**Kick-off: metal-geared steering servo for 1/12 trucks**

Our customer is a consumer brand that sells ready-to-run 1/12 radio-control trucks and has them made under contract. The steering servo is what owners break first: heavy trucks climb kerbs and the teeth strip. The brand wants a metal-geared servo, fitted at the factory and sold as a spare. Plan for 100,000 a year.

**What it must do**
- 15 kg cm (1.47 N m) at stall on 6 V. The truck's horn is 20 mm long, so the link then pushes with 74 N.
- Hold a steady link pull of 25 N on that horn.
- Turn 60 degrees in 0.18 s or less, unloaded.
- 180 degrees of driven travel. Running past it at full torque must not damage anything.
- No more than 2 degrees of free play at the horn.
- Follow the receiver's 1 to 2 ms pulses at 50 Hz, and draw no more than 17 W.

**What it must fit**
- Chassis opening 41 x 20.5 mm, with four 3 mm screws on 48 x 10 mm. The servo hangs from the plate.
- Shaft axis on the opening's long centreline, 10 mm from its middle, toward the lead end.
- Up to 18 mm above the plate's face to the shaft's tip, and 30 mm below it.
- Horn: 25-tooth spline, 5.9 mm across, M3 screw.
- Receiver: three 0.64 mm square pins at 2.54 mm pitch, 100 mm from the case.

**Other limits**
- 65 g at most.
- Used on dry, dusty ground. The brand doesn't sell these trucks for wet running.
- A repair shop must be able to reach the gears and electronics with a screwdriver.
- Factory cost aim: 7 US dollars, packed.

Please come back with a layout, the load cases and a list of what needs testing.

---

**What the link asks of the shaft**

There are three load cases. At stall the shaft gives 1.47 N m and takes 74 N sideways from the horn. For lasting loads, 25 N at 20 mm is 0.5 N m. The third is a kerb, which knocks the road wheels and drives the gears backward through the link. I have no figure for that force yet, so the parts below are sized for stall. Speed caps the ratio: 60 degrees in 0.18 s is 56 rpm, and a small brushed motor runs near 18,000 rpm, so the train can have 320:1 at most.

**The widest motor, and a brushed one**

The case can be 20 mm wide. With walls just over 1 mm and 0.25 mm of air, a can 17 mm across is the largest that stands upright in it. A 17 x 20 mm brushed motor gives 8 mN m at 2.8 A. Behind the bridge, fuse and shunt I count on 2.48 A, so 7.1 mN m.

A brushless motor would last longer, but it needs a three-phase driver and rotor sensing. The 7 dollar aim rules that out. The same aim rules out a milled aluminium case.

**Four meshes folded onto two pins**

Even with three meshes the torque needs about 250:1, so one of them would be at least 6.3:1. On a 10-tooth pinion of module 0.3 that is a 63-tooth wheel, over 19 mm across, and the room inside is 17.6 mm. Four meshes fit: 10:50, 10:50, 9:36 and 15:40, or 267:1.

Laid out in a row, their centres of 9, 9, 9 and 11 mm add up to 38 mm. Between motor and output axes I have 20 mm. So the train folds back: the first and third gears share a centre pin, and the second turns on an outer pin directly above the motor. A hood moulded over the motor pinion carries that outer pin, and the second wheel is a hat that sits over the hood.

At 94% a mesh, 7.1 mN m x 267 x 0.78 gives 1.48 N m. Free speed is 18,000 / 267 = 67 rpm, or 0.15 s for 60 degrees.

**Each wheel's metal follows its load**

The last mesh carries 1.47 N m / 8 mm = 184 N on 3.2 mm of face at module 0.4. That is 144 MPa before the tooth's form factor, and roughly 400 MPa with it. Brass would yield, so the output gear, the third wheel and the three pinions on the pins are case-hardening steel 16MnCr5.

The second wheel sees about 21 N and can be brass, which turns quickly into its hollow shape. The first wheel sees under 5 N and turns fastest, so it is aluminium 7075, 1 mm thick. The gears on the two pins are turned and hobbed. In each of them the pinion's teeth are turned down at one end and pressed into a toothed hole in the wheel, so flanks carry the torque and not friction.

The motor pinion is free-cutting steel, reamed to 1.48 mm for a 1.5 mm shaft. That press stretches it by up to 1.4%, so it is left unhardened.

**The centre pin works hardest**

At stall the third gear pushes the centre pin sideways with about 270 N. If the gear bears at its two ends, the lower bush reacts with some 103 N, 4.3 mm from the gear's end. On a 1.5 mm pin that is 103 x 4.3 / 0.33 = 1,340 MPa. Only a fully hardened pin, good for some 2,000 MPa, takes that, so both are bought needle rollers at 62 HRC. Brass bushes spread the load at both ends of this pin and at the top of the outer one.

**Holding the output from inside**

At a friction coefficient of 0.15, plain nylon bearings would lose (100 N x 2.5 mm + 170 N x 3 mm) x 0.15 = 0.11 N m at stall, 8% of the torque. I have no such margin, so the shaft runs in two ball bearings.

The upper one, 6 x 10 x 2.5 mm, sits in the top cover. The lower one, 5 x 11 x 3 mm, sits in a hub under the wheel and slides on a hollow post of the case. Tooth and horn loads can add up to 190 N there, against a static rating of 280 N. The upper one takes up to 170 N of some 220. The post bends at its shoulder with 190 N x 1.5 mm / 9.9 mm³ = 29 MPa. Moist glass-filled nylon breaks near 110, but the sharp corner and repeated stalls have yet to be worked in.

Through the hollow post rises the shaft of a potentiometer, in line with the output. It measures the shaft itself, so gear play doesn't enter the reading. An acetal key, with ribs 0.04 mm tight on each side, joins the two without play.

The output gear combines teeth, spline, stop lug and key pocket. At 100,000 a year it is metal injection moulded, then tapped, hardened on the wheel, ground on its bearing seats and nickel plated.

**Stops ahead of the sensor's ends**

The controller drives 90 degrees each way. A lug on the output gear meets buttresses in the top cover at 95, well before the potentiometer's own ends at 110. At stall the lug pushes with 1.47 N m / 6.8 mm = 216 N on about 5 mm², or 43 MPa.

**Three mouldings, split where parts go in**

Top cover, middle case and bottom cover are PA6-GF30, injection moulded with walls mostly 1.1 to 1.2 mm thick and draft on the long faces. The middle case holds the lower ends of the gear pins, the motor and the post, so one moulding sets the centre distances there. Ribs on its rim centre the top cover, which holds the upper ends. The teeth are thinned so that each mesh still turns with its centres 0.07 mm too close.

The top cover carries the mounting tabs, with 4.5 mm holes on 48 x 9.5 mm. Each 3 mm screw sits 0.25 mm off centre and still has 0.5 mm to spare.

**Current and cable**

The board is 18.6 x 17.1 mm and lies beside the motor's tail. It drives an H-bridge and reads a shunt. It limits current to 2.7 A, and to 0.9 A after 2 s of stall. At 0.9 A the shaft still gives about 0.54 N m, and the motor's heat falls to 0.9² x 2.14 ohm = 1.7 W. A resettable fuse backs this up.

The three-wire ribbon leaves through a TPE grommet that the closed case squeezes by 0.4 mm. No wire crosses a moving part. Seams are lipped. The shaft has no seal; wet running isn't asked for, but dust is.

**Assembly and repair**

1. With the middle case upside down, the potentiometer goes in and is screwed fast.
2. The case is set over the motor, whose screws go in from above through the deck.
3. Bush, pins, first gear, second gear, output gear and third gear go in from above. The hood is cut back so that the first wheel passes it.
4. The top cover presses onto ribs on the rim and holds the gears while the case is turned over.
5. Board, grommet and bottom cover follow, then four 2 x 30 mm screws through the whole stack.

Those same four screws give a repair shop both the electronics and the gears.

**Check against the brief**

- Stall torque 1.47 N m: 1.48 calculated. There is no real margin on assumed losses, so to be tested, with a higher ratio if it falls short.
- Lasting 25 N: holding takes at most 0.5 N m / 267 = 1.9 mN m, and 0.9 A gives 2.6; met. Heat in the closed case is to be worked out and tested.
- Kerb knocks: to be measured at the link of a truck, then repeated on the servo. The upper bearing reaches its static rating first, at 220 / 170 = 1.3 times the stall loads; if knocks go beyond that, the truck needs a horn with a spring that gives way, at some cost in steering precision.
- 60 degrees in 0.18 s: 0.15 s before gear drag; to be tested.
- 180 degrees of travel: met. Stops stand 190 apart. Running past at full torque isn't shown to be harmless: the rotor's momentum adds to the 43 MPa and must be worked out, then hits at full speed tested.
- Free play of 2 degrees: the teeth leave 0.6. Clearances on pins and post add to it, so to be tested.
- 17 W: 2.48 A x 6 V = 15 W, and 16 W at the current limit; met.
- Pulse control: provided for, to be tested with its program.
- Opening, screws, shaft position, spline and plug: met. The case is 40.2 x 20 mm at its largest, for 41 x 20.5. The grommet stands 4.3 mm proud, so the servo is tilted in lead end first.
- Height: 15.9 mm of 18 above and 26.4 mm of 30 below; met.
- Lead: about 114 mm from grommet to plug, 100 needed; met.
- Mass: about 55 g estimated, of 65; met.
- Dust: 0.15 mm of open gap round the shaft leads to an open bearing; a shielded one or a seal must be drawn in, then tested.
- Screwdriver repair: met.
- 100,000 a year: the processes suit it.
- Cost: not costed; quotes are needed before release. Brushed motor, potentiometer and moulded case serve it.

Besides the post's corner, three weak spots stay open. The aluminium and brass wheels will wear before the steel gears; the brand must say how many hours they should last. The centre pin is highly stressed at every stall, in both directions; its fatigue life must be worked out, and the pin thickened if that is too short. The outer pin's socket has only 0.5 mm of wall where the hood is cut back; its stress is still to be calculated.

design.py (build123d, millimetres) builds the pieces and their assembly, and ends with product, the parts list, where each made piece names the folder of its shop programs. Its other words: bodies: what moves as one, the first standing still; joins: how the copies of a body hold; joints: a tree, each at 0 in the pose drawn; stops: copies that meet at the end of a range; couples: gears, screws, belts and cables; cables: drawn only; order: each copy with the way it comes from, and how far; show: about six seconds of the product at work; stands: false if it is held, hung or bolted down; mounted: what a wall, door or bench holds; yearly: how many are made in a year; spec: the ratings, loads, sizes and flows of such a product; drives: what moves each axis; tools: tool points with their payload. Part 1 of 2:

FILE: design.py
"""Standard-size metal-gear steering servo: 6 V, 15 kg cm, 267:1, 180 degrees of travel between stops 190 apart."""
import functools
import math

from build123d import *


# The pieces are drawn upright: z along the output shaft from the underside of the tabs, +x toward the lead.

# Case
LENGTH, WIDTH, CORNER_R = 40.2, 20, 1.3  # at the upper seam, the largest section: it passes a standard servo bay, 41 x 20.5
WALL, FOOT_WALL = 1.2, 1.1  # the second at the lower seam
DRAFT, LONG_DRAFT = 1, 0.5  # top cover; middle case and inner faces
EDGE_R = 0.3
SEAM_Z, BOTTOM_Z = -21.4, -26.4  # lower seam, underside
TAPER = -SEAM_Z * math.tan(math.radians(LONG_DRAFT))
FOOT_L, FOOT_W, FOOT_R = LENGTH - 2 * TAPER, WIDTH - 2 * TAPER, CORNER_R - TAPER  # at the lower seam
LIP, LIP_H, LIP_PLAY, SKIRT = 0.8, 1, 0.05, 0.85  # each seam has a lip inside a skirt
REBATE_H = LIP_H + 0.1  # a seam closes before its lip bottoms
RIM_RIB_X, RIM_RIB_R, RIM_PRESS = 10, 0.5, 0.03  # ribs on the rim centre the top cover and keep it on
INSIDE_R, LEAD_IN = 0.4, 0.3
SCREW_X, SCREW_Y = 17.5, 7.4
SCREW_D, SCREW_L, SCREW_HOLE, SCREW_PILOT, PILOT_Z, SCREW_BOSS_R = 2, 30, 2.2, 1.6, 6.3, 2

# Axes
OUTPUT_X = 10
CENTRE_X, OUTER_X = OUTPUT_X - 11, OUTPUT_X - 20  # gear pins; the motor stands under the outer one
TRAVEL, OVERTRAVEL = 90, 5  # to each side: the controller's limit, and from there to the stop; the potentiometer ends at 110
STOP_ANGLE = TRAVEL + OVERTRAVEL

# Top cover
TAB_SPAN, TAB_T, TAB_R = 55, 2.3, 2
MOUNT_X, MOUNT_Y, MOUNT_D, MOUNT_SLOT = 48, 9.5, 4.5, 2.4  # the holes take the screws of a standard servo bay, 48 x 10
RIB_T, RIB_Z, RIB_X, RIB_R = 1.1, 4.1, 26.6, 0.4
SHOULDER_Z, SHOULDER_R, ROOF_Z, ROOF_R = 8.3, 0.5, 10.4, 0.4
DRUM_R = 9.8
DRUM_ROOM_R = DRUM_R - WALL
PAD_X0, PAD_X1, PAD_W, PAD_R, PAD_Z = -14.6, -1.7, 17.8, 0.8, 10.8
NUB_R = 2.7
ARC_R, ARC_Z = 6.9, 9.5
LABEL_L, LABEL_W, LABEL_R, LABEL_T, LABEL_SINK = 10.4, 16.4, 1, 0.15, 0.2
LABEL_X = (PAD_X0 + PAD_X1) / 2
STEPS = [(6.4, 11.6), (5.3, 11.9)]  # radius, height of the boss round the shaft
SHAFT_HOLE = 6.3
STOP_L, STOP_R, STOP_Z, STOP_FACE_T, STOP_CORE = 4.4, 5.4, 6, 1.6, 1.6

# Bottom cover
BEVEL_Z, BEVEL, BEVEL_R, BOTTOM_DRAFT = -23.8, 0.7, 3, 2
RELIEF_Z, RELIEF_R, RELIEF_EDGE_R = -24.7, 2.8, 0.6

# Middle case
DECK_Z, DECK_T, RIM = -1.2, 1.3, 1
UNDER_Z = DECK_Z - DECK_T
HOOD_R, HOOD_Z, HOOD_BORE_R, HOOD_ROOF_Z, HOOD_NOSE_R = 3.3, 3.6, 2.2, 0.8, 1.25
GEAR_ROOM = 0.35  # between a wheel's tips and the case
POST_D, POST_SHOULDER_D, POST_BORE, POST_RIB_T, POST_RIB_Z = 4.96, 6, 3.25, 1.2, 0.2
POCKET_R, PARTITION = 8.75, 1
LEDGE_XS, LEDGE_T, LEDGE_Y = (3, 13.5), 1, 7.7

# Gear train: (module, teeth, profile shift, backlash off the teeth) of pinion and wheel in each mesh
# Each mesh still runs with its moulded centres 0.07 too close; the four leave 0.6 degrees of backlash at the output
MOTOR_PINION, FIRST_WHEEL = (0.3, 10, 0.5, 0.015), (0.3, 50, -0.5, 0.05)
FIRST_PINION, SECOND_WHEEL = (0.3, 10, 0.4, 0.015), (0.3, 50, -0.4, 0.045)
SECOND_PINION, THIRD_WHEEL = (0.4, 9, 0.45, 0.015), (0.4, 36, -0.45, 0.035)
THIRD_PINION, OUTPUT_WHEEL = (0.4, 15, 0.3, 0.015), (0.4, 40, -0.3, 0.04)
PRESSURE_ANGLE = 20
TOPPING = 0.15  # modules off the diameter of pinions under 12 teeth, to leave a land at the tip
MOTOR_PINION_Z, FIRST_WHEEL_Z = (-1.6, 0.5), (-0.85, 0.15)
FIRST_PINION_Z, SECOND_WHEEL_Z = (-0.95, 2.35), (0.4, 2.1)
SECOND_PINION_Z, THIRD_WHEEL_Z = (3.65, 7.95), (6, 7.9)
THIRD_PINION_Z, OUTPUT_WHEEL_Z = (2.4, 8), (2.2, 5.6)
HAT_D, HAT_BORE, CROWN_Z = 9.5, 7.2, (3.8, 5.4)
FIRST_STUB, SECOND_STUB, THIRD_STUB = 3.2, 4, 6.2  # the pinions' teeth are turned down to this where the wheel sits
PRESS = 0.04
MOTOR_PINION_BORE = 1.48  # reamed H7: tight on the motor's shaft at every size of both
CHAMFER, SMALL_CHAMFER = 0.3, 0.1

# Gear pins and their bushes
PIN_D, GEAR_BORE = 1.5, 1.54
CENTRE_PIN_L, OUTER_PIN_L, OUTER_PIN_Z = 12.6, 7.8, 1.8
BUSH_D, BUSH_PRESS, BUSH_L, BUSH_MOUTH, BUSH_EDGE, BUSH_LEAD_IN = 4, 0.03, 1.8, 1.7, 0.1, 0.15
BUSH_BOSS_D = BUSH_D + 2 * WALL
LOW_BUSH_Z, HIGH_BUSH_Z = -2.8, 8.1

# Output shaft
SPLINE_TEETH, SPLINE_D, SPLINE_ROOT_D = 25, 5.9, 5.35  # 25T servo horn spline
SPLINE_Z, TIP_Z, TIP_CHAMFER = 11.4, 15.9, 0.5
HORN_THREAD, HORN_TAP_DRILL, HORN_THREAD_L, HORN_DRILL_L, HORN_SINK = 3, 2.5, 5, 6.5, 3.6  # M3 horn screw
JOURNAL_D, COLLAR_D, END_PLAY = 5.99, 6.6, 0.2  # the plated journal slides in the upper bearing
UPPER_BEARING, UPPER_BEARING_Z = (6, 10, 2.5), 8.2  # MR106: bore, outside, width
LOWER_BEARING, LOWER_BEARING_Z, HUB_D = (5, 11, 3), 0.6, 13.6  # 618/5, in a hub under the wheel: 190 N at stall, of 280 N static rating
UPPER_SEAT_D, CRUSH_D, CRUSH_RIBS, CRUSH_RIB_R = UPPER_BEARING[1] - 0.03, UPPER_BEARING[1] - 0.09, 6, 2  # ribs keep the nylon seat tight
LOWER_SEAT_D, NICKEL = LOWER_BEARING[1] - 0.01, 0.003  # the size over the plating; the fit leaves the bearing 5 to 12 microns of play
RING_RELIEF = 0.2  # a seat's floor touches the outer ring only
LUG_W, LUG_Z = 2, 7.8  # the lug that meets the stops

# Sensor key: ribs press it into its pocket in the output gear and grip the potentiometer's blade, so that there is no play between them
KEY_W, KEY_L, KEY_R, KEY_H = 3.2, 4.8, 0.9, 2.8  # width, length and corners are the pocket's
KEY_Z = LOWER_BEARING_Z + LOWER_BEARING[2] + 2 * RING_RELIEF
KEY_SLOT_L, KEY_PLAY, KEY_PRESS, KEY_LEAD_IN = 3.1, 0.03, 0.04, 0.2  # play of the faces and press of the ribs, a side
KEY_RIB_R, KEY_RIB_Y = 0.35, 1

# Motor
MOTOR_D, MOTOR_L, MOTOR_Z, MOTOR_SHAFT_D = 17, 20, -3.6, 1.5
VOLTS, STALL_AMPS = 6, 2.8
MOTOR_BOSS_D, MOTOR_BOSS_H, MOTOR_TAG_Y, MOTOR_TAG_H = 6.15, 0.8, 5.5, 1.4
MOTOR_SCREW_Y, MOTOR_SCREW_D, MOTOR_SCREW_L, MOTOR_SCREW_HOLE, MOTOR_SCREW_PAD_D, MOTOR_THREAD_L = 5, 1.6, 4, 1.8, 4, 2.2  # two M1.6 in its face, 10 apart

# Potentiometer
POT_SIZE, POT_H, POT_COLLAR_D, POT_COLLAR_H, POT_SHAFT_D, POT_BLADE = 10, 5, 4.6, 0.6, 3, 1.5
POT_TAG_X, POT_TAG_PITCH, POT_TAG_H = 4.2, 2.5, 2.5
POT_SCREW_Y, POT_SCREW_D, POT_SCREW_L, POT_PILOT, POT_BOSS_W, POT_PLAY = 6.55, 1.7, 4, 1.4, 3.4, 0.06
POT_WASHER_D, POT_WASHER_PLAY = 4.2, 0.15  # the screws' washer heads, and their play to the side walls
POT_BACK_Z = UNDER_Z - POT_H
POT_PAD_Z = POT_BACK_Z + 0.15  # the pads stop short, so that the screws' heads bear on the potentiometer

# Board
BOARD_L, BOARD_W, BOARD_T, BOARD_Z = 18.6, 17.1, 1, -19  # from x = 0
BOARD_NOTCH_R, BOARD_PLAY = 1.6, 0.2
LEAD_PAD_X, POT_PAD_X, PAD_PITCH, MOTOR_PAD_X, MOTOR_PAD_Y = 13.7, 17.2, 2.2, 1.6, 2
FOLD_X, FOLD_R = 6, 2.7  # the bight of the potentiometer's wires

# Grommet, lead and plug
GROMMET_Z = -21.7
FLANGE_W, FLANGE_H, FLANGE_T = 7.2, 4.6, 1.1
NOSE_W, NOSE_H, NOSE_L, NOSE_TAPER = 5.4, 2.7, 3.2, 3
NOTCH_W, NOTCH_H, NECK_H, PASSAGE_H = 5.4, 2.8, 3.2, 1.1  # the closed case squeezes the neck, and the passage grips the lead
WIRE_D, WIRE_PITCH = 1.2, 1.25
PLUG_L, PLUG_W, PLUG_T, PLUG_PITCH = 14, 7.9, 2.6, 2.54  # three-way servo plug for 0.64 square pins
PLUG_AT, PLUG_HEADING, PLUG_LEAN = (-33.8, -21.6), 139, 14
LEAD = [(27.9, 19.9, 9.6, 0), (30, 15.2, 9, 5), (31.5, 7.7, 8, 8), (31.4, 0.4, 7, 4), (29.2, -4.7, 6, 0), (23.9, -12.1, 5, 0), (18.4, -18.7, 4, 3), (12.8, -24.5, 3.4, 15),
        (7.9, -31.4, 2.9, 30), (2.6, -36.2, 2.4, 35), (-4.6, -37.6, 2.6, 35), (-13.6, -36.8, 3.2, 22), (-19.9, -34.2, 4, 18), (-25.7, -29.6, 4.6, 18), (-30.4, -25.3, 4.8, 15)]

BASE = (Align.CENTER, Align.CENTER, Align.MIN)
CORNERS = [(sx, sy) for sx in (-1, 1) for sy in (-1, 1)]


def level(z):
    return Plane.XY.offset(z)


def corner_blocks(r):
    """Four blocks that fill the case's corners, each rounded at radius r about its screw."""
    reach = 6
    with BuildSketch(mode=Mode.PRIVATE) as blocks:
        with Locations([(sx * (SCREW_X - r + reach), sy * (SCREW_Y - r + reach)) for sx, sy in CORNERS]):
            RectangleRounded(2 * reach, 2 * reach, r)
    return blocks.sketch


def tip_d(gear):
    module, count, shift, _ = gear
    return module * (count + 2 + 2 * shift - (TOPPING if count < 12 else 0))


def root_d(gear):
    module, count, shift, _ = gear
    return module * (count - 2.5 + 2 * shift)


def teeth(gear, outside=None):
    """A spur gear's section with a tooth on +x; outside cuts the teeth short. Each flank is one arc through three points of its involute"""
    module, count, shift, backlash = gear
    alpha = math.radians(PRESSURE_ANGLE)
    base, root, tip = module * count / 2 * math.cos(alpha), root_d(gear) / 2, (outside or tip_d(gear)) / 2
    involute = lambda a: math.tan(a) - a
    at_base = (math.pi / 2 + 2 * shift * math.tan(alpha) - backlash / module) / count + involute(alpha)
    half = lambda r: at_base - involute(math.acos(min(base / r, 1)))
    polar = lambda r, a: (r * math.cos(a), r * math.sin(a), 0)
    start, pitch = max(base, root), 2 * math.pi / count
    edges = []
    for a in (k * pitch for k in range(count)):
        for side in (-1, 1):
            edges.append(Edge.make_three_point_arc(*(polar(r, a + side * half(r)) for r in (start, (start + tip) / 2, tip))))
            if start > root:
                edges.append(Edge.make_line(polar(root, a + side * at_base), polar(start, a + side * at_base)))
        edges.append(Edge.make_three_point_arc(*(polar(tip, a + side * half(tip)) for side in (-1, 0, 1))))
        edges.append(Edge.make_three_point_arc(polar(root, a + half(root)), polar(root, a + pitch / 2), polar(root, a + pitch - half(root))))
    face = Face(Wire.combine(edges)[0])
    return face if face.normal_at().Z > 0 else -face


def turned(profile):
    """The half section of a turned piece, from (diameter, z) points."""
    with BuildSketch(Plane.XZ, mode=Mode.PRIVATE) as section:
        with BuildLine():
            Polyline([(d / 2, z) for d, z in profile], close=True)
        make_face()
    return section.sketch


@functools.cache
def top_cover_skin():
    with BuildPart() as skin:
        # Gear housing
        with BuildSketch():
            RectangleRounded(LENGTH, WIDTH, CORNER_R)
        extrude(amount=SHOULDER_Z, taper=DRAFT)
        fillet(skin.edges().group_by(Axis.Z)[-1], SHOULDER_R)
        # Mounting tabs, each with a rib and two open slots
        with BuildPart() as tabs:
            with BuildSketch():
                RectangleRounded(TAB_SPAN, WIDTH, TAB_R)
            extrude(amount=TAB_T, taper=DRAFT)
            fillet(tabs.edges().group_by(Axis.Z)[-1], EDGE_R)
        with BuildPart() as ribs:
            with BuildSketch(Plane.XZ):
                Polygon((-RIB_X, 0), (RIB_X, 0), (RIB_X, TAB_T), (LENGTH / 2 - 0.2, RIB_Z), (0.2 - LENGTH / 2, RIB_Z), (-RIB_X, TAB_T), align=None)
            extrude(amount=RIB_T / 2, both=True)
            fillet(ribs.edges().filter_by(Plane.XZ).filter_by_position(Axis.Z, TAB_T + 0.1, RIB_Z), RIB_R)
        with BuildSketch():
            with GridLocations(MOUNT_X, MOUNT_Y, 2, 2):
                Circle(MOUNT_D / 2)
            with GridLocations(TAB_SPAN, MOUNT_Y, 2, 2):
                Rectangle(TAB_SPAN - MOUNT_X, MOUNT_SLOT)
        extrude(amount=TAB_T, mode=Mode.SUBTRACT)
        # Raised roof and the drum over the output gear
        foot = SHOULDER_Z - SHOULDER_R
        with BuildPart() as roof:
            with BuildSketch(level(foot)):
                with Locations(((PAD_X1 - 2 + OUTPUT_X) / 2, 0)):
                    Rectangle(OUTPUT_X - PAD_X1 + 2, PAD_W)
                with Locations((OUTPUT_X, 0)):
                    Circle(DRUM_R)
            extrude(amount=ROOF_Z - foot)
            fillet(roof.edges().group_by(Axis.Z)[-1], ROOF_R)
        # Label pad with its nub over the centre pin
        with BuildPart() as pad:
            with BuildSketch(level(foot)):
                with Locations((LABEL_X, 0)):
                    RectangleRounded(PAD_X1 - PAD_X0, PAD_W, PAD_R)
                with Locations((PAD_X1, 0)):
                    Circle(NUB_R)
            extrude(amount=PAD_Z - foot)
            fillet(pad.edges().group_by(Axis.Z)[-1], EDGE_R / 2)
        # Round step over the outer pin, and the stepped boss round the shaft
        for x, r, z in [(OUTER_X, ARC_R, ARC_Z), *((OUTPUT_X, r, z) for r, z in STEPS)]:
            with BuildPart() as step:
                with Locations((x, 0, foot)):
                    Cylinder(r, z - foot, align=BASE)
                fillet(step.edges().group_by(Axis.Z)[-1], EDGE_R - 0.05)
        with BuildSketch(level(PAD_Z)):
            with Locations((LABEL_X, 0)):
                RectangleRounded(LABEL_L + 0.2, LABEL_W + 0.2, LABEL_R)
        extrude(amount=-LABEL_SINK, mode=Mode.SUBTRACT)
    return skin.part


def make_top_cover():
    _, outside, width = UPPER_BEARING
    ceiling = ROOF_Z - WALL
    with BuildPart() as cover:
        add(top_cover_skin())
        # Rebate for the middle case's rim, and the gear room
        with BuildSketch():
            Rectangle(LENGTH - 2 * SKIRT, WIDTH - 2 * SKIRT)
            add(corner_blocks(SCREW_BOSS_R), mode=Mode.SUBTRACT)
        extrude(amount=REBATE_H, mode=Mode.SUBTRACT)
        with BuildPart(mode=Mode.SUBTRACT) as room:
            with BuildSketch(level(REBATE_H)) as plan:
                Rectangle(LENGTH - 2 * WALL, WIDTH - 2 * WALL)
                add(corner_blocks(SCREW_BOSS_R), mode=Mode.SUBTRACT)
                fillet(plan.vertices().filter_by(lambda v: abs(v.X) > SCREW_X + 1 or abs(v.Y) > SCREW_Y + 1), 2 * INSIDE_R)
            extrude(amount=SHOULDER_Z - WALL - REBATE_H)
            draft(room.faces().filter_by(Plane.XY, reverse=True), level(REBATE_H), LONG_DRAFT)
            fillet(room.edges().group_by(Axis.Z)[-1], INSIDE_R)
        with BuildSketch(level(SHOULDER_Z - WALL)):
            with Locations(((PAD_X0 + WALL + OUTPUT_X) / 2, 0)):
                RectangleRounded(OUTPUT_X - PAD_X0 - WALL, PAD_W - 2 * WALL, 0.5)
        extrude(amount=ROOF_Z - SHOULDER_Z, mode=Mode.SUBTRACT)
        with Locations((OUTPUT_X, 0)):
            Cone(DRUM_ROOM_R + ceiling * math.tan(math.radians(LONG_DRAFT)), DRUM_ROOM_R, ceiling, align=BASE, mode=Mode.SUBTRACT)
        with Locations((OUTER_X, 0, SHOULDER_Z - WALL)):
            Cylinder(ARC_R - WALL, ARC_Z - SHOULDER_Z, align=BASE, mode=Mode.SUBTRACT)
        # Bosses for the pin bushes
        with Locations((CENTRE_X, 0, HIGH_BUSH_Z), (OUTER_X, 0, HIGH_BUSH_Z)):
            Cylinder(BUSH_BOSS_D / 2, ceiling - HIGH_BUSH_Z, align=BASE)
            Cylinder(BUSH_D / 2, BUSH_L, align=BASE, mode=Mode.SUBTRACT)
            Cone(BUSH_D / 2 + BUSH_LEAD_IN, BUSH_D / 2, BUSH_LEAD_IN, align=BASE, mode=Mode.SUBTRACT)
        # The two stops that the output's lug meets face to face: cored buttresses on the side walls
        with BuildSketch(level(STOP_Z)):
            with Locations(Pos(OUTPUT_X, 0) * Rot(0, 0, STOP_ANGLE)):
                with Locations((STOP_R, LUG_W / 2)):
                    Rectangle(WIDTH / 2, STOP_L, align=(Align.MIN, Align.MIN))
                with Locations((STOP_R + WALL + STOP_CORE / 2, LUG_W / 2 + STOP_FACE_T + STOP_CORE / 2)):
                    Circle(STOP_CORE / 2, mode=Mode.SUBTRACT)
            mirror(about=Plane.XZ)
            Rectangle(LENGTH, WIDTH - 2 * WALL, mode=Mode.INTERSECT)
            with Locations((CENTRE_X, 0)):
                Circle(tip_d(THIRD_WHEEL) / 2 + GEAR_ROOM, mode=Mode.SUBTRACT)
        extrude(amount=ceiling - STOP_Z, taper=-LONG_DRAFT)
        # Seat of the upper bearing
        with Locations((OUTPUT_X, 0, UPPER_BEARING_Z)):
            Cylinder(outside / 2 + WALL, ceiling - UPPER_BEARING_Z, align=BASE)
        with BuildSketch(level(UPPER_BEARING_Z)):
            with Locations((OUTPUT_X, 0)):
                Circle(UPPER_SEAT_D / 2)
                with PolarLocations(CRUSH_D / 2 + CRUSH_RIB_R, CRUSH_RIBS, 180 / CRUSH_RIBS):
                    Circle(CRUSH_RIB_R, mode=Mode.SUBTRACT)
        extrude(amount=width, mode=Mode.SUBTRACT)
        with Locations((OUTPUT_X, 0, UPPER_BEARING_Z)):
            Cone(outside / 2 + LEAD_IN, outside / 2 - LEAD_IN, 2 * LEAD_IN, align=BASE, mode=Mode.SUBTRACT)
            Cylinder(outside / 2 - 0.7, width + RING_RELIEF, align=BASE, mode=Mode.SUBTRACT)
            Cylinder(SHAFT_HOLE / 2, TIP_Z, align=BASE, mode=Mode.SUBTRACT)
        # Pilot holes of the case screws
        with GridLocations(2 * SCREW_X, 2 * SCREW_Y, 2, 2):
            Cylinder(SCREW_PILOT / 2, PILOT_Z, align=BASE, mode=Mode.SUBTRACT)
            Cone(SCREW_D / 2, SCREW_PILOT / 2, LEAD_IN, align=BASE, mode=Mode.SUBTRACT)
    return cover.part


def make_middle_case():
    inner_l, inner_w = FOOT_L - 2 * FOOT_WALL, FOOT_W - 2 * FOOT_WALL
    rim_l, rim_w = LENGTH - 2 * (SKIRT + LIP_PLAY), WIDTH - 2 * (SKIRT + LIP_PLAY)
    mouth = SEAM_Z + REBATE_H
    with BuildPart() as case:
        with BuildSketch(level(0).rotated((180, 0, 0))):
            RectangleRounded(LENGTH, WIDTH, CORNER_R)
        extrude(amount=-SEAM_Z, taper=LONG_DRAFT)
        # A rim along each side, between the top cover's screw bosses, and the gear deck inside it
        with BuildSketch():
            with GridLocations(0, rim_w - RIM, 1, 2):
                Rectangle(2 * (SCREW_X - SCREW_BOSS_R - RIM), RIM)
            with GridLocations(rim_l - RIM, 0, 2, 1):
                Rectangle(RIM, 2 * (SCREW_Y - SCREW_BOSS_R - RIM))
        extrude(amount=LIP_H)
        chamfer(case.edges().group_by(Axis.Z)[-1], 0.15)
        inset = SKIRT - RIM_PRESS + RIM_RIB_R
        with BuildPart() as ribs:
            with GridLocations(2 * RIM_RIB_X, WIDTH - 2 * inset, 2, 2):
                Cylinder(RIM_RIB_R, LIP_H - 0.2, align=BASE)
            with GridLocations(LENGTH - 2 * inset, 0, 2, 1):
                Cylinder(RIM_RIB_R, LIP_H - 0.2, align=BASE)
            chamfer(ribs.edges().group_by(Axis.Z)[-1], LEAD_IN, SMALL_CHAMFER)
        with BuildSketch(level(DECK_Z)) as deck:
            Rectangle(rim_l - 2 * RIM, rim_w - 2 * RIM)
            add(corner_blocks(SCREW_BOSS_R), mode=Mode.SUBTRACT)
            fillet(deck.vertices().filter_by(lambda v: abs(v.X) > SCREW_X + 0.5 or abs(v.Y) > SCREW_Y + 0.5), INSIDE_R)
        extrude(amount=-DECK_Z, mode=Mode.SUBTRACT)
        # Seat of the bottom cover's lip, motor pocket with two corners for the screws, board room
        with BuildSketch(level(SEAM_Z)):
            RectangleRounded(FOOT_L - 2 * SKIRT, FOOT_W - 2 * SKIRT, 0.6)
        extrude(amount=mouth - SEAM_Z, mode=Mode.SUBTRACT)
        with Locations((OUTER_X, 0, mouth)):
            Cone(POCKET_R + 0.15, POCKET_R - 0.1, 3 * LEAD_IN, align=BASE, mode=Mode.SUBTRACT)
        with BuildSketch(level(mouth)):
            with Locations((OUTER_X, 0)):
                Circle(POCKET_R)
        extrude(amount=UNDER_Z - mouth, taper=LONG_DRAFT, mode=Mode.SUBTRACT)
        with BuildSketch(level(mouth)):
            with Locations([(-inner_l / 2 + 3.2, side * (inner_w / 2 - 2.7)) for side in (-1, 1)]):
                RectangleRounded(6.4, 5.4, 0.4)
        extrude(amount=UNDER_Z - mouth, taper=LONG_DRAFT, mode=Mode.SUBTRACT)
        with BuildPart(mode=Mode.SUBTRACT) as room:
            with BuildSketch(level(mouth)) as plan:
                with Locations(((OUTER_X + inner_l / 2) / 2, 0)):
                    RectangleRounded(inner_l / 2 - OUTER_X, inner_w, 0.65)
                with Locations((OUTER_X, 0)):
                    Circle(POCKET_R + PARTITION, mode=Mode.SUBTRACT)
                fillet(plan.vertices().group_by(Axis.X)[0], 2 * INSIDE_R)
            extrude(amount=UNDER_Z - mouth, taper=LONG_DRAFT)
            fillet(room.edges().group_by(Axis.Z)[-1], INSIDE_R)
        # Ledges of the board
        with BuildSketch(level(BOARD_Z + BOARD_T)):
            with Locations([(x, side * (LEDGE_Y + 0.6)) for x in LEDGE_XS for side in (-1, 1)]):
                Rectangle(LEDGE_T - 0.2, 1.2)
        extrude(amount=UNDER_Z - BOARD_Z - BOARD_T, taper=-LONG_DRAFT)
        # Two pads hold the potentiometer square and take its screws
        with BuildSketch(level(POT_PAD_Z)):
            with Locations([(OUTPUT_X, side * (POT_SIZE / 2 + POT_PLAY + 2)) for side in (-1, 1)]):
                Rectangle(POT_BOSS_W, 4)
        extrude(amount=UNDER_Z - POT_PAD_Z, taper=-LONG_DRAFT)
        with Locations([(OUTPUT_X, side * POT_SCREW_Y, POT_BACK_Z) for side in (-1, 1)]):
            Cylinder(POT_PILOT / 2, POT_H, align=BASE, mode=Mode.SUBTRACT)
        # A shallow flute in each side wall lets the screw's washer head pass
        flute_r, flute_l = POT_WASHER_D / 2 + POT_WASHER_PLAY, POT_PAD_Z - mouth
        with Locations([(OUTPUT_X, side * POT_SCREW_Y, mouth) for side in (-1, 1)]):
            Cone(flute_r + flute_l * math.tan(math.radians(LONG_DRAFT)), flute_r, flute_l, align=BASE, mode=Mode.SUBTRACT)
        # Hollow post on which the lower bearing slides, braced by three ribs
        top = LOWER_BEARING_Z + LOWER_BEARING[2] - 0.1
        with BuildSketch(level(DECK_Z)):
            with Locations((OUTPUT_X, 0)):
                Rectangle(POST_RIB_T, rim_w - RIM)
                Rectangle((rim_l - RIM) / 2 - OUTPUT_X, POST_RIB_T, align=(Align.MIN, Align.CENTER))
        extrude(amount=POST_RIB_Z - DECK_Z, taper=LONG_DRAFT)
        with Locations((OUTPUT_X, 0, DECK_Z)):
            Cylinder(POST_SHOULDER_D / 2, LOWER_BEARING_Z - DECK_Z, align=BASE)
            Cylinder(POST_D / 2, top - DECK_Z, align=BASE)
        chamfer(case.edges().group_by(Axis.Z)[-1], LEAD_IN, 0.15)
        with BuildSketch(level(UNDER_Z)):
            with Locations((OUTPUT_X, 0)):
                Circle(POST_BORE / 2)
        extrude(amount=top - UNDER_Z, taper=LONG_DRAFT, mode=Mode.SUBTRACT)
        with Locations((OUTPUT_X, 0, UNDER_Z)):
            Cylinder(POT_COLLAR_D / 2 + 0.025, POT_COLLAR_H, align=BASE, mode=Mode.SUBTRACT)
        # Boss of the centre pin's bush
        with Locations((CENTRE_X, 0, MOTOR_Z)):
            Cylinder(BUSH_BOSS_D / 2, LOW_BUSH_Z + BUSH_L - MOTOR_Z, align=BASE)
        with Locations((CENTRE_X, 0, LOW_BUSH_Z)):
            Cylinder(BUSH_D / 2, BUSH_L, align=BASE, mode=Mode.SUBTRACT)
        with Locations((CENTRE_X, 0, LOW_BUSH_Z + BUSH_L - BUSH_LEAD_IN)):
            Cone(BUSH_D / 2, BUSH_D / 2 + BUSH_LEAD_IN, BUSH_LEAD_IN, align=BASE, mode=Mode.SUBTRACT)
        # Ring that centres the motor by its boss, with a pad for each of its screws
        with BuildSketch(level(MOTOR_Z)):
            with Locations((OUTER_X, 0)):
                Circle(MOTOR_BOSS_D / 2 + WALL)
                with GridLocations(0, 2 * MOTOR_SCREW_Y, 1, 2):
                    Circle(MOTOR_SCREW_PAD_D / 2)
                Circle(MOTOR_BOSS_D / 2 + 0.025, mode=Mode.SUBTRACT)
        extrude(amount=UNDER_Z - MOTOR_Z)
        with Locations((OUTER_X, 0, MOTOR_Z)):
            Cone(MOTOR_BOSS_D / 2 + LEAD_IN, MOTOR_BOSS_D / 2, LEAD_IN, align=BASE, mode=Mode.SUBTRACT)
            with GridLocations(0, 2 * MOTOR_SCREW_Y, 1, 2):
                Cylinder(MOTOR_SCREW_HOLE / 2, DECK_Z - MOTOR_Z, align=BASE, mode=Mode.SUBTRACT)
        # Hood over the motor pinion, with the outer pin's socket on top; it is cut back so that the first wheel drops straight past it
        with BuildSketch(level(DECK_Z)):
            with Locations((OUTER_X, 0)):
                Circle(HOOD_R)
            with Locations((CENTRE_X, 0)):
                Circle(tip_d(FIRST_WHEEL) / 2 + GEAR_ROOM, mode=Mode.SUBTRACT)
        extrude(amount=HOOD_Z - DECK_Z, taper=LONG_DRAFT)
        with Locations((OUTER_X, 0, HOOD_ROOF_Z)):
            Cylinder(HOOD_NOSE_R, HOOD_Z - HOOD_ROOF_Z, align=BASE)
        add(hood_core(), mode=Mode.SUBTRACT)
        with Locations((OUTER_X, 0, OUTER_PIN_Z)):
            Cylinder(PIN_D / 2, HOOD_Z - OUTER_PIN_Z, align=BASE, mode=Mode.SUBTRACT)
        with Locations((OUTER_X, 0, HOOD_Z - 0.2)):
            Cone(PIN_D / 2, PIN_D / 2 + SMALL_CHAMFER, 0.2, align=BASE, mode=Mode.SUBTRACT)
        # Screw holes, and the upper part of the grommet's notch
        with Locations((0, 0, UNDER_Z - 0.5)):
            with GridLocations(2 * SCREW_X, 2 * SCREW_Y, 2, 2):
                Cylinder(SCREW_HOLE / 2, -UNDER_Z + 0.5, align=BASE, mode=Mode.SUBTRACT)
        with Locations((FOOT_L / 2, 0, GROMMET_Z)):
            Box(4 * WALL, NOTCH_W, NOTCH_H, mode=Mode.SUBTRACT)
    return case.part


def hood_core():
    """The room of the motor pinion, which is cored through the deck and opens toward the first wheel"""
    with BuildPart(mode=Mode.PRIVATE) as core:
        with BuildSketch(level(UNDER_Z)):
            with Locations((OUTER_X, 0)):
                Circle(HOOD_BORE_R)
        extrude(amount=HOOD_ROOF_Z - UNDER_Z, taper=LONG_DRAFT)
    return core.part


@functools.cache
def bottom_cover_skin():
    with BuildPart() as skin:
        with BuildSketch(level(SEAM_Z).rotated((180, 0, 0))):
            RectangleRounded(FOOT_L, FOOT_W, FOOT_R)
        extrude(amount=SEAM_Z - BEVEL_Z, taper=BOTTOM_DRAFT)
        extrude(skin.faces().sort_by(Axis.Z)[0], amount=BEVEL_Z - BOTTOM_Z, taper=math.degrees(math.atan(BEVEL / (BEVEL_Z - BOTTOM_Z))))
        fillet(skin.edges().filter_by_position(Axis.Z, BEVEL_Z - 0.01, BEVEL_Z + 0.01), BEVEL_R)
        # Relieved corners for the screw heads
        with BuildSketch(level(BOTTOM_Z)):
            add(corner_blocks(RELIEF_R))
        extrude(amount=RELIEF_Z - BOTTOM_Z, mode=Mode.SUBTRACT)
        rims = skin.edges().filter_by_position(Axis.Z, RELIEF_Z - 0.01, RELIEF_Z + 0.01)
        fillet(rims.filter_by(lambda e: abs(e.center().X) > SCREW_X + 2 or abs(e.center().Y) > SCREW_Y + 2), RELIEF_EDGE_R)
    return skin.part


def make_bottom_cover():
    lip_l, lip_w = FOOT_L - 2 * (SKIRT + LIP_PLAY), FOOT_W - 2 * (SKIRT + LIP_PLAY)
    floor, step, lip_z = BOTTOM_Z + WALL, MOTOR_Z - MOTOR_L - 0.2, SEAM_Z + LIP_H
    with BuildPart() as cover:
        add(bottom_cover_skin())
        # Lip and tray
        with BuildSketch(level(SEAM_Z)):
            RectangleRounded(lip_l, lip_w, 0.6)
        extrude(amount=LIP_H)
        chamfer(cover.edges().group_by(Axis.Z)[-1], 0.15)
        with BuildSketch(level(lip_z).rotated((180, 0, 0))):
            RectangleRounded(lip_l - 2 * LIP, lip_w - 2 * LIP, INSIDE_R)
        extrude(amount=lip_z - step, taper=LONG_DRAFT, mode=Mode.SUBTRACT)
        with BuildPart(mode=Mode.SUBTRACT) as tray:
            with BuildSketch(level(floor)) as plan:
                Rectangle(lip_l - 2 * LIP - 0.2, lip_w - 2 * LIP - 0.2)
                add(corner_blocks(RELIEF_R + 1), mode=Mode.SUBTRACT)
                fillet(plan.vertices().filter_by(lambda v: abs(v.X) > SCREW_X + 0.5 or abs(v.Y) > SCREW_Y + 0.5), 0.5)
            extrude(amount=step - floor)
            fillet(tray.edges().group_by(Axis.Z)[0], INSIDE_R)
        # Corner bosses guide the screws and carry their pull to the seam
        with BuildSketch(level(step)):
            add(corner_blocks(SCREW_BOSS_R))
            Rectangle(lip_l - LIP, lip_w - LIP, mode=Mode.INTERSECT)
        extrude(amount=SEAM_Z - step)
        # Wall and lip give way to the motor and to the grommet
        with Locations((OUTER_X, 0, step)):
            Cylinder(MOTOR_D / 2 + 0.1, SEAM_Z - step, align=BASE, mode=Mode.SUBTRACT)
        with BuildSketch(level(SEAM_Z)):
            with Locations((OUTER_X, 0)):
                Rectangle(7, FOOT_W)
            with Locations((-FOOT_L / 2, 0), (FOOT_L / 2, 0)):
                Rectangle(6, FLANGE_W + 0.6)
        extrude(amount=LIP_H, mode=Mode.SUBTRACT)
        with BuildSketch(level(GROMMET_Z - FLANGE_H / 2 - 0.1)):
            with Locations((FOOT_L / 2 - FOOT_WALL, 0)):
                Rectangle(2, FLANGE_W + 0.4, align=(Align.MAX, Align.CENTER))
        extrude(amount=FLANGE_H, mode=Mode.SUBTRACT)
        with Locations((FOOT_L / 2, 0, GROMMET_Z)):
            Box(3 * WALL, NOTCH_W, NOTCH_H, mode=Mode.SUBTRACT)
        # Four ribs keep the board on its ledges
        with BuildSketch(level(floor)):
            with Locations([(x, side * (LEDGE_Y + 0.3)) for x in LEDGE_XS for side in (-1, 1)]):
                Rectangle(LEDGE_T, 1.4)
        extrude(amount=BOARD_Z - BOARD_PLAY - floor, taper=LONG_DRAFT)
        # Screw holes
        with Locations((0, 0, RELIEF_Z)):
            with GridLocations(2 * SCREW_X, 2 * SCREW_Y, 2, 2):
                Cylinder(SCREW_HOLE / 2, lip_z - RELIEF_Z, align=BASE, mode=Mode.SUBTRACT)
    return cover.part


def make_label():
    with BuildPart() as label:
        with BuildSketch():
            RectangleRounded(LABEL_L, LABEL_W, LABEL_R)
        extrude(amount=LABEL_T)
    return label.part


def ribbon_section():
    return RectangleRounded(2 * WIRE_PITCH + WIRE_D, PASSAGE_H, 0.5, mode=Mode.PRIVATE)


def make_grommet():
    """Its origin is on the lead's centre line, at the outside of the wall."""
    with BuildPart() as grommet:
        for x in (0, -FOOT_WALL - FLANGE_T):
            with BuildPart() as flange:
                with BuildSketch(Plane.YZ.offset(x)):
                    RectangleRounded(FLANGE_W, FLANGE_H, 0.6)
                extrude(amount=FLANGE_T)
                fillet(flange.edges().group_by(Axis.X)[-1 if x == 0 else 0], EDGE_R)
        with BuildSketch(Plane.YZ):
            Rectangle(NOTCH_W, NECK_H)
        extrude(amount=-FOOT_WALL)
        with BuildSketch(Plane.YZ.offset(FLANGE_T)):
            RectangleRounded(NOSE_W, NOSE_H, 0.6)
        extrude(amount=NOSE_L, taper=NOSE_TAPER)
        fillet(grommet.edges().group_by(Axis.X)[-1], EDGE_R)
        with BuildSketch(Plane.YZ):
            add(ribbon_section())
        extrude(amount=FLANGE_T + NOSE_L, both=True, mode=Mode.SUBTRACT)
    return grommet.part


def pinion_profile(gear, span, stub_d, shoulder_z, stub_up):
    """(diameter, z) from the toothed end to the end of the stub, round the outside."""
    far, near = span if stub_up else span[::-1]
    c = SMALL_CHAMFER if stub_up else -SMALL_CHAMFER
    tip = tip_d(gear)
    return [(tip - 2 * SMALL_CHAMFER, far), (tip, far + c), (tip, shoulder_z), (stub_d, shoulder_z), (stub_d, near - 1.5 * c), (stub_d - 3 * SMALL_CHAMFER, near)]


def pinion(gear, span, stub_d, shoulder_z, stub_up):
    """A steel pinion whose shortened teeth are the spline that drives its wheel"""
    outline = pinion_profile(gear, span, stub_d, shoulder_z, stub_up)
    with BuildPart() as part:
        revolve(turned([(GEAR_BORE, outline[0][1]), *outline, (GEAR_BORE, outline[-1][1])]), Axis.Z)
        extrude(Pos(0, 0, span[0]) * teeth(gear, tip_d(gear) + 0.01), span[1] - span[0], mode=Mode.INTERSECT)
    return part.part


def stub_hole(gear, stub_d):
    """The toothed hole of a wheel, tight on its pinion's stub."""
    return teeth(gear, stub_d - PRESS)


def motor_pinion_profile():
    """(diameter, z) from the chamfered end, over which the first wheel slides into mesh."""
    (low, high), tip = MOTOR_PINION_Z, tip_d(MOTOR_PINION)
    return [(tip - 2 * CHAMFER, high), (tip, high - CHAMFER), (tip, low)]


def make_motor_pinion():
    low, high = MOTOR_PINION_Z
    with BuildPart() as part:
        revolve(turned([(MOTOR_PINION_BORE, high), *motor_pinion_profile(), (MOTOR_PINION_BORE, low)]), Axis.Z)
        extrude(Pos(0, 0, low) * teeth(MOTOR_PINION, tip_d(MOTOR_PINION) + 0.01), high - low, mode=Mode.INTERSECT)
    return part.part


def make_first_pinion():
    return pinion(FIRST_PINION, FIRST_PINION_Z, FIRST_STUB, FIRST_WHEEL_Z[1], False)


def make_second_pinion():
    return pinion(SECOND_PINION, SECOND_PINION_Z, SECOND_STUB, CROWN_Z[1], False)


def make_third_pinion():
    return pinion(THIRD_PINION, THIRD_PINION_Z, THIRD_STUB, THIRD_WHEEL_Z[0], True)


def flat_wheel(gear, span, hole):
    with BuildPart() as wheel:
        extrude(Pos(0, 0, span[0]) * teeth(gear), span[1] - span[0])
        extrude(Pos(0, 0, span[0]) * hole, span[1] - span[0], mode=Mode.SUBTRACT)
    return wheel.part


def make_first_wheel():
    return flat_wheel(FIRST_WHEEL, FIRST_WHEEL_Z, stub_hole(FIRST_PINION, FIRST_STUB))


def make_third_wheel():
    return flat_wheel(THIRD_WHEEL, THIRD_WHEEL_Z, stub_hole(THIRD_PINION, THIRD_STUB))


def make_second_wheel():
    """The hat that sits over the motor pinion's hood"""
    low, high = SECOND_WHEEL_Z
    with BuildPart() as wheel:
        extrude(Pos(0, 0, low) * teeth(SECOND_WHEEL), high - low)
        with Locations((0, 0, low)):
            Cylinder(HAT_D / 2, CROWN_Z[1] - low, align=BASE)
            chamfer(wheel.edges().group_by(Axis.Z)[-1], CHAMFER)
            Cylinder(HAT_BORE / 2, CROWN_Z[0] - low, align=BASE, mode=Mode.SUBTRACT)
        extrude(Pos(0, 0, CROWN_Z[0]) * stub_hole(SECOND_PINION, SECOND_STUB), CROWN_Z[1] - CROWN_Z[0], mode=Mode.SUBTRACT)
    return wheel.part


def spline_outline():
    """The corners of the horn spline: V teeth with a land of a fifth of the pitch at tip and root."""
    pitch = 2 * math.pi / SPLINE_TEETH
    tooth = [(SPLINE_ROOT_D, -0.4), (SPLINE_D, -0.1), (SPLINE_D, 0.1), (SPLINE_ROOT_D, 0.4)]
    return [(d / 2 * math.cos((k + share) * pitch), d / 2 * math.sin((k + share) * pitch)) for k in range(SPLINE_TEETH) for d, share in tooth]


def output_blank(stock=0):
    """The output gear without the horn screw's hole; stock is what the two bearing seats keep for grinding, a side."""
    low, high = OUTPUT_WHEEL_Z
    collar_z, floor = UPPER_BEARING_Z - END_PLAY, LOWER_BEARING_Z + LOWER_BEARING[2]
    journal_d, seat_d = JOURNAL_D + 2 * stock, LOWER_SEAT_D - 2 * stock
    with BuildPart(mode=Mode.PRIVATE) as gear:
        # Shaft and horn spline
        revolve(turned([(0, TIP_Z), (SPLINE_D - 2 * TIP_CHAMFER, TIP_Z), (SPLINE_D, TIP_Z - TIP_CHAMFER), (SPLINE_D, SPLINE_Z), (journal_d, SPLINE_Z - CHAMFER),
                        (journal_d, collar_z), (COLLAR_D, collar_z), (COLLAR_D, high), (0, high)]), Axis.Z)
        with BuildSketch(level(SPLINE_Z)):
            Circle(SPLINE_D)
            Polygon(*spline_outline(), align=None, mode=Mode.SUBTRACT)
        extrude(amount=TIP_Z - SPLINE_Z, mode=Mode.SUBTRACT)
        # Wheel and stop lug
        extrude(Pos(0, 0, low) * teeth(OUTPUT_WHEEL), high - low)
        with BuildSketch(level(high)):
            Rectangle(tip_d(OUTPUT_WHEEL), LUG_W, align=(Align.MIN, Align.CENTER))
            Circle(tip_d(OUTPUT_WHEEL) / 2, mode=Mode.INTERSECT)
        extrude(amount=LUG_Z - high, taper=LONG_DRAFT)
        # Hub with the lower bearing's seat, and the sensor key's pocket
        with Locations((0, 0, LOWER_BEARING_Z)):
            Cylinder(HUB_D / 2, low - LOWER_BEARING_Z, align=BASE)
            Cylinder(seat_d / 2, LOWER_BEARING[2], align=BASE, mode=Mode.SUBTRACT)
            Cone(LOWER_SEAT_D / 2 + LEAD_IN, seat_d / 2, LEAD_IN + stock, align=BASE, mode=Mode.SUBTRACT)
            Cylinder(LOWER_SEAT_D / 2 - 0.6, LOWER_BEARING[2] + RING_RELIEF, align=BASE, mode=Mode.SUBTRACT)
        with BuildSketch(level(floor)):
            RectangleRounded(KEY_W, KEY_L, KEY_R)
        extrude(amount=KEY_Z + KEY_H - floor, mode=Mode.SUBTRACT)
        chamfer(gear.faces().filter_by(Plane.XY).filter_by_position(Axis.Z, floor + 0.1, KEY_Z)[0].inner_wires()[0].edges(), KEY_LEAD_IN)
    return gear.part


def make_output_gear():
    point = HORN_TAP_DRILL / 2 / math.tan(math.radians(59))
    with BuildPart() as gear:
        add(output_blank())
        # Thread of the horn screw
        revolve(turned([(0, TIP_Z), (HORN_SINK, TIP_Z), (HORN_THREAD, TIP_Z - (HORN_SINK - HORN_THREAD) / 2), (HORN_THREAD, TIP_Z - HORN_THREAD_L), (HORN_TAP_DRILL, TIP_Z - HORN_THREAD_L),
                        (HORN_TAP_DRILL, TIP_Z - HORN_DRILL_L), (0, TIP_Z - HORN_DRILL_L - point)]), Axis.Z, mode=Mode.SUBTRACT)
    return gear.part


def make_sensor_key():
    """The blade enters at z = 0"""
    slot_w = POT_BLADE + 2 * KEY_PLAY
    with BuildPart() as key:
        with BuildSketch():
            RectangleRounded(KEY_W - 2 * KEY_PLAY, KEY_L - 2 * KEY_PLAY, KEY_R)
            Rectangle(slot_w, KEY_SLOT_L, mode=Mode.SUBTRACT)
        extrude(amount=KEY_H)
        chamfer(key.faces().sort_by(Axis.Z)[0].inner_wires()[0].edges(), KEY_LEAD_IN)
        chamfer(key.faces().sort_by(Axis.Z)[-1].outer_wire().edges(), KEY_LEAD_IN)
        # Four ribs for the pocket and four for the blade, each with a ramp at the end that meets its mate first
        for crests, z in ((KEY_W + 2 * (KEY_PRESS - KEY_RIB_R), 0), (POT_BLADE - 2 * (KEY_PRESS - KEY_RIB_R), KEY_LEAD_IN)):
            with BuildPart() as ribs:
                with Locations((0, 0, z)):
                    with GridLocations(crests, 2 * KEY_RIB_Y, 2, 2):
                        Cylinder(KEY_RIB_R, KEY_H - KEY_LEAD_IN, align=BASE)
                chamfer(ribs.edges().group_by(Axis.Z)[0 if z else -1], SMALL_CHAMFER)
    return key.part


def make_pin_bush():
    """Its outside is knurled, and is drawn plain"""
    with BuildPart() as bush:
        Cylinder((BUSH_D + BUSH_PRESS) / 2, BUSH_L, align=BASE)
        chamfer(bush.edges().filter_by(GeomType.CIRCLE), BUSH_EDGE)
        Hole(PIN_D / 2)
        Cone(BUSH_MOUTH / 2, PIN_D / 2, (BUSH_MOUTH - PIN_D) / 2, align=BASE, mode=Mode.SUBTRACT)
    return bush.part


def make_board():
    with BuildPart() as board:
        with BuildSketch():
            with Locations((BOARD_L / 2, 0)):
                RectangleRounded(BOARD_L, BOARD_W, 0.5)
            add(corner_blocks(BOARD_NOTCH_R), mode=Mode.SUBTRACT)
        extrude(amount=BOARD_T)
    return board.part


# Bought parts


def make_pin(length):
    with BuildPart() as pin:
        Cylinder(PIN_D / 2, length, align=BASE)
        chamfer(pin.edges().filter_by(GeomType.CIRCLE), SMALL_CHAMFER)
    return pin.part


def make_ring(bearing, outer):
    """One ring of a miniature ball bearing; the outer one takes in the balls and cage"""
    bore, outside, width = bearing
    split = bore + 0.3 * (outside - bore)
    with BuildPart() as ring:
        Cylinder((outside if outer else split) / 2, width, align=BASE)
        Hole((split + 0.1 if outer else bore) / 2)
        chamfer(ring.edges().filter_by(GeomType.CIRCLE).group_by(SortBy.RADIUS)[-1 if outer else 0], SMALL_CHAMFER)
    return ring.part


def tapping_screw(d, length, head):
    """head: (diameter, z) round the outside of a cross-recessed head."""
    top = head[-1][1]
    with BuildPart() as screw:
        revolve(turned([(0, -length), (0.2 * d, -length), (d, 0.8 * d - length), (d, 0), *head, (0, top)]), Axis.Z)
        with BuildSketch(level(top)):
            Rectangle(d, d / 4)
            Rectangle(d / 4, d)
        extrude(amount=-0.45 * d, mode=Mode.SUBTRACT)
    return screw.part


def make_case_screw():
    return tapping_screw(SCREW_D, SCREW_L, [(3.8, 0), (3.8, 0.96), (3.4, 1.35), (2.6, 1.66)])


def make_sensor_screw():
    return tapping_screw(POT_SCREW_D, POT_SCREW_L, [(POT_WASHER_D, 0), (POT_WASHER_D, 0.4), (3.2, 0.4), (3.2, 0.9), (2.2, 1.4)])


def make_motor_screw():
    with BuildPart() as screw:
        revolve(turned([(0, -MOTOR_SCREW_L), (1.2, -MOTOR_SCREW_L), (MOTOR_SCREW_D, 0.2 - MOTOR_SCREW_L), (MOTOR_SCREW_D, 0), (3.2, 0), (3.2, 0.6), (2, 1.3), (0, 1.3)]), Axis.Z)
        with BuildSketch(level(1.3)):
            Rectangle(MOTOR_SCREW_D, MOTOR_SCREW_D / 4)
            Rectangle(MOTOR_SCREW_D / 4, MOTOR_SCREW_D)
        extrude(amount=-0.45 * MOTOR_SCREW_D, mode=Mode.SUBTRACT)
    return screw.part


def make_motor():
    """The can, with its front face on z = 0"""
    with BuildPart() as motor:
        with Locations((0, 0, -MOTOR_L)):
            Cylinder(MOTOR_D / 2, MOTOR_L, align=BASE)
        fillet(motor.edges().group_by(Axis.Z)[-1], 0.6)
        Cylinder(MOTOR_BOSS_D / 2, MOTOR_BOSS_H, align=BASE)
        with BuildSketch(level(-MOTOR_L)):
            Circle(2.5)
            with GridLocations(0, 2 * MOTOR_TAG_Y, 1, 2):
                Rectangle(1.5, 0.3)
        extrude(amount=-MOTOR_TAG_H)
        with Locations((0, 0, -MOTOR_L)):
            Cylinder(MOTOR_SHAFT_D / 2 + 0.02, MOTOR_L + MOTOR_BOSS_H, align=BASE, mode=Mode.SUBTRACT)
        with Locations([(0, side * MOTOR_SCREW_Y, -MOTOR_THREAD_L) for side in (-1, 1)]):
            Cylinder(MOTOR_SCREW_D / 2, MOTOR_THREAD_L, align=BASE, mode=Mode.SUBTRACT)
    return motor.part


def make_motor_shaft():
    with BuildPart() as shaft:
        with Locations((0, 0, 0.05 - MOTOR_L)):
            Cylinder(MOTOR_SHAFT_D / 2, MOTOR_L - 0.05 + MOTOR_PINION_Z[1] - MOTOR_Z, align=BASE)
        chamfer(shaft.edges().group_by(Axis.Z)[-1], 0.15)
    return shaft.part


def make_potentiometer():
    """The body, with its front face on z = 0"""
    with BuildPart() as pot:
        with BuildSketch():
            RectangleRounded(POT_SIZE, POT_SIZE, 1)
        extrude(amount=-POT_H)
        Cylinder(POT_COLLAR_D / 2, POT_COLLAR_H, align=BASE)
        with BuildSketch(level(-POT_H)):
            with Locations([(POT_TAG_X, k * POT_TAG_PITCH) for k in (-1, 0, 1)]):
                Rectangle(0.3, 1)
        extrude(amount=-POT_TAG_H)
        with Locations((0, 0, 1 - POT_H)):
            Cylinder(POT_SHAFT_D / 2 + 0.02, POT_H, align=BASE, mode=Mode.SUBTRACT)
    return pot.part


def make_potentiometer_shaft():
    blade_z, top = LOWER_BEARING_Z + LOWER_BEARING[2] - UNDER_Z, KEY_Z + KEY_H - 0.3 - UNDER_Z
    with BuildPart() as shaft:
        with Locations((0, 0, 1.05 - POT_H)):
            Cylinder(POT_SHAFT_D / 2, top + POT_H - 1.05, align=BASE)
        chamfer(shaft.edges().group_by(Axis.Z)[-1], 0.2)
        with BuildSketch(level(blade_z)):
            Circle(POT_SHAFT_D)
            Rectangle(POT_BLADE, 2 * POT_SHAFT_D, mode=Mode.SUBTRACT)
        extrude(amount=top - blade_z, mode=Mode.SUBTRACT)
    return shaft.part


def make_plug():
    """The housing: wires enter at x = 0, the three ways lie side by side along z."""
    with BuildPart() as plug:
        Box(PLUG_L, PLUG_T, PLUG_W, align=(Align.MIN, Align.CENTER, Align.CENTER))
        chamfer(plug.edges().filter_by(Axis.X).group_by(Axis.Y)[0], 0.4)  # the key
        with Locations([(0, 0, k * PLUG_PITCH) for k in (-1, 0, 1)]):
            Box(PLUG_L - 0.8, 1.8, 1.9, align=(Align.MIN, Align.CENTER, Align.CENTER), mode=Mode.SUBTRACT)
            Box(2 * PLUG_L, 0.9, 0.9, mode=Mode.SUBTRACT)
            with Locations((8.5, PLUG_T / 2, 0)):  # windows of the contacts' latches
                Box(3, 1, 1.4, mode=Mode.SUBTRACT)
    return plug.part


def make_contact():
    """A crimped socket contact"""
    with BuildPart() as contact:
        with Locations((2, 0, 0)):
            Box(PLUG_L - 2.8, 1.8, 1.9, align=(Align.MIN, Align.CENTER, Align.CENTER))
        with Locations((7, 0, 0)):
            Box(PLUG_L, 0.64, 0.64, align=(Align.MIN, Align.CENTER, Align.CENTER), mode=Mode.SUBTRACT)
        Cylinder(WIRE_D / 2 + 0.05, 10, rotation=(0, 90, 0), mode=Mode.SUBTRACT)
    return contact.part


LIE = Location((0, 0, WIDTH / 2), (90, 0, 0))
_lean = math.radians(PLUG_LEAN)
PLUG = Pos(*PLUG_AT, (PLUG_W * math.cos(_lean) + PLUG_T * math.sin(_lean)) / 2) * Rot(0, 0, PLUG_HEADING) * Rot(-PLUG_LEAN, 0, 0)


def at(x, y, z, turn=0):
    return LIE * Pos(x, y, z) * Rot(0, 0, turn)


def point(x, y, z):
    return [round(v, 3) for v in at(x, y, z).position]


def way(x, y, z):
    return [x, -z, y]

def wire(d, colour, *stations):
    """A wire through (place, direction) stations."""
    return {"d": d, "finish": f"{colour} plastic", "through": [["frame", [round(v, 2) for v in p], [round(v, 3) for v in Vector(w).normalized()]] for p, w in stations]}


def lead_wire(k, colour):
    """One wire of the ribbon, from its pad on the board through the grommet to its contact; k = 1 is uppermost."""
    inside, outside = FOOT_L / 2 - FOOT_WALL - FLANGE_T, FOOT_L / 2 + FLANGE_T + NOSE_L
    stations = [(point(LEAD_PAD_X, k * PAD_PITCH, BOARD_Z), way(0.35, 0, -1)), *((point(x, k * WIRE_PITCH, GROMMET_Z), (1, 0, 0)) for x in (inside, outside))]
    line = [Vector(point(outside, 0, GROMMET_Z)), *(Vector(p[:3]) for p in LEAD), PLUG.position]
    for before, here, after, (*_, lean) in zip(line, line[1:], line[2:], LEAD):
        heading = ((here - before).normalized() + (after - here).normalized()).normalized()
        left = Vector(0, 0, 1).cross(heading).normalized()
        across = Vector(0, 0, math.cos(math.radians(lean))) + left * math.sin(math.radians(lean))
        stations.append((here + across * k * WIRE_PITCH, heading))
    into = Plane(PLUG).x_dir
    return wire(WIRE_D, colour, *stations[:-1], *(((PLUG * Pos(x, 0, k * PLUG_PITCH)).position, into) for x in (0, 4)))


def motor_wire(side, colour):
    low = MOTOR_Z - MOTOR_L - MOTOR_TAG_H + 0.5
    return wire(1, colour, (point(MOTOR_PAD_X, side * MOTOR_PAD_Y, BOARD_Z), way(0, 0, -1)), (point(MOTOR_PAD_X - 4.5, side * (MOTOR_PAD_Y + 2), low), way(-1, side * 0.45, 0)),
                (point(OUTER_X + 0.7, side * MOTOR_TAG_Y, low), way(-1, 0, 0)))


def sensor_wire(k, colour):
    """Folded once, with slack enough to solder it while the board is out of the case"""
    y, high, top = k * POT_TAG_PITCH, POT_BACK_Z - POT_TAG_H + 0.3, BOARD_Z + BOARD_T
    return wire(0.8, colour, (point(OUTPUT_X + POT_TAG_X, y, high), way(-1, 0, 0)), (point(FOLD_X, y, high), way(-1, 0, 0)), (point(FOLD_X - FOLD_R, y, high - FOLD_R), way(0, 0, -1)),
                (point(FOLD_X, y, high - 2 * FOLD_R), way(1, 0, 0)), (point(POT_PAD_X - FOLD_R, k * PAD_PITCH, top + FOLD_R), way(1, 0, 0)), (point(POT_PAD_X, k * PAD_PITCH, top), way(0, 0, -1)))


if __name__ == "__main__":
    case_screw, motor_screw, sensor_screw, bush, contact = make_case_screw(), make_motor_screw(), make_sensor_screw(), make_pin_bush(), make_contact()
    half_pitch = 180 / FIRST_PINION[1]
    assembly = Compound(children=[
        LIE * make_middle_case(),  # Middle case-1
        LIE * make_top_cover(),  # Top cover-1
        LIE * make_bottom_cover(),  # Bottom cover-1
        at(LABEL_X, 0, PAD_Z - LABEL_SINK) * make_label(),  # Label-1
        at(FOOT_L / 2, 0, GROMMET_Z) * make_grommet(),  # Grommet-1
        *[at(sx * SCREW_X, sy * SCREW_Y, RELIEF_Z) * Rot(180, 0, 0) * case_screw for sx, sy in CORNERS],  # Case screw
        at(OUTER_X, 0, MOTOR_Z) * make_motor(),  # Motor-1
        at(OUTER_X, 0, MOTOR_Z) * make_motor_shaft(),  # Motor shaft-1
        *[at(OUTER_X, side * MOTOR_SCREW_Y, DECK_Z) * motor_screw for side in (-1, 1)],  # Motor screw
        at(OUTER_X, 0, 0) * make_motor_pinion(),  # Motor pinion-1
        at(CENTRE_X, 0, 0, half_pitch) * make_first_wheel(),  # First wheel-1
        at(CENTRE_X, 0, 0, half_pitch) * make_first_pinion(),  # First pinion-1
        at(OUTER_X, 0, 0, 180) * make_second_wheel(),  # Second wheel-1
        at(OUTER_X, 0, 0, 180) * make_second_pinion(),  # Second pinion-1
        at(CENTRE_X, 0, 0, 180) * make_third_wheel(),  # Third wheel-1
        at(CENTRE_X, 0, 0, 180) * make_third_pinion(),  # Third pinion-1
        at(OUTPUT_X, 0, 0) * make_output_gear(),  # Output gear-1
        at(OUTPUT_X, 0, KEY_Z) * make_sensor_key(),  # Sensor key-1
        at(CENTRE_X, 0, LOW_BUSH_Z) * make_pin(CENTRE_PIN_L),  # Centre pin-1
        at(OUTER_X, 0, OUTER_PIN_Z) * make_pin(OUTER_PIN_L),  # Outer pin-1
        at(CENTRE_X, 0, LOW_BUSH_Z + BUSH_L) * Rot(180, 0, 0) * bush,  # Pin bush-1
        *[at(x, 0, HIGH_BUSH_Z) * bush for x in (CENTRE_X, OUTER_X)],  # Pin bush
        at(OUTPUT_X, 0, UPPER_BEARING_Z) * make_ring(UPPER_BEARING, True),  # Upper bearing outer ring-1
        at(OUTPUT_X, 0, UPPER_BEARING_Z) * make_ring(UPPER_BEARING, False),  # Upper bearing inner ring-1
        at(OUTPUT_X, 0, LOWER_BEARING_Z) * make_ring(LOWER_BEARING, True),  # Lower bearing outer ring-1
        at(OUTPUT_X, 0, LOWER_BEARING_Z) * make_ring(LOWER_BEARING, False),  # Lower bearing inner ring-1
        at(OUTPUT_X, 0, UNDER_Z) * make_potentiometer(),  # Potentiometer-1
        at(OUTPUT_X, 0, UNDER_Z) * make_potentiometer_shaft(),  # Potentiometer shaft-1
        *[at(OUTPUT_X, side * POT_SCREW_Y, POT_BACK_Z) * Rot(180, 0, 0) * sensor_screw for side in (-1, 1)],  # Sensor screw
        at(0, 0, BOARD_Z) * make_board(),  # Control board-1
        PLUG * make_plug(),  # Plug-1
        *[PLUG * Pos(0, 0, k * PLUG_PITCH) * contact for k in (-1, 0, 1)],  # Plug contact
    ])

AXIS, UP, DOWN = way(0, 0, 1), way(0, 0, 1), way(0, 0, -1)
MOTOR = "brushed DC motor 17 x 20, 6 V, 18000 rpm, 8 mN m and 2.8 A stalled, two M1.6 in its face"
POT = "servo potentiometer 5k, 10 mm, 220 degrees, flatted shaft"
LOWER = "ball bearing 618/5 5x11x3, open, radial play 13 to 20 microns"
CASE = {"material": "PA6-GF30", "finish": "#2b2b2d plastic"}
STEEL = {"material": "case-hardening steel 16MnCr5", "finish": "steel"}
BRASS = {"material": "brass C360", "finish": "brass"}

product = {
    "name": "Metal-gear steering servo",
    "yearly": 100000,
    "pieces": {
        "Top cover": {"folder": "top_cover", **CASE},
        "Middle case": {"folder": "middle_case", **CASE},
        "Bottom cover": {"folder": "bottom_cover", **CASE},
        "Label": {"folder": "label", "material": "PET", "finish": "#5b8fd0 plastic"},
        "Grommet": {"folder": "grommet", "material": "TPE", "finish": "black rubber"},
        "Motor pinion": {"folder": "motor_pinion", "material": "free-cutting steel 11SMnPb30", "finish": "steel"},
        "First wheel": {"folder": "first_wheel", "material": "aluminium 7075-T6", "finish": "aluminium"},
        "First pinion": {"folder": "first_pinion", **STEEL},
        "Second wheel": {"folder": "second_wheel", **BRASS},
        "Second pinion": {"folder": "second_pinion", **STEEL},
        "Third wheel": {"folder": "third_wheel", **STEEL},
        "Third pinion": {"folder": "third_pinion", **STEEL},
        "Output gear": {"folder": "output_gear", **STEEL, "finish": "nickel"},
        "Sensor key": {"folder": "sensor_key", "material": "acetal (POM)", "finish": "white plastic"},
        "Pin bush": {"folder": "pin_bush", **BRASS},
        "Control board": {"folder": "control_board", "material": "FR4", "finish": "green"},
        "Case screw": {"bought": f"TAPPING {SCREW_D}x{SCREW_L}", "finish": "blackened steel"},
        "Motor screw": {"bought": f"ISO7045 M{MOTOR_SCREW_D}x{MOTOR_SCREW_L}", "finish": "zinc steel"},
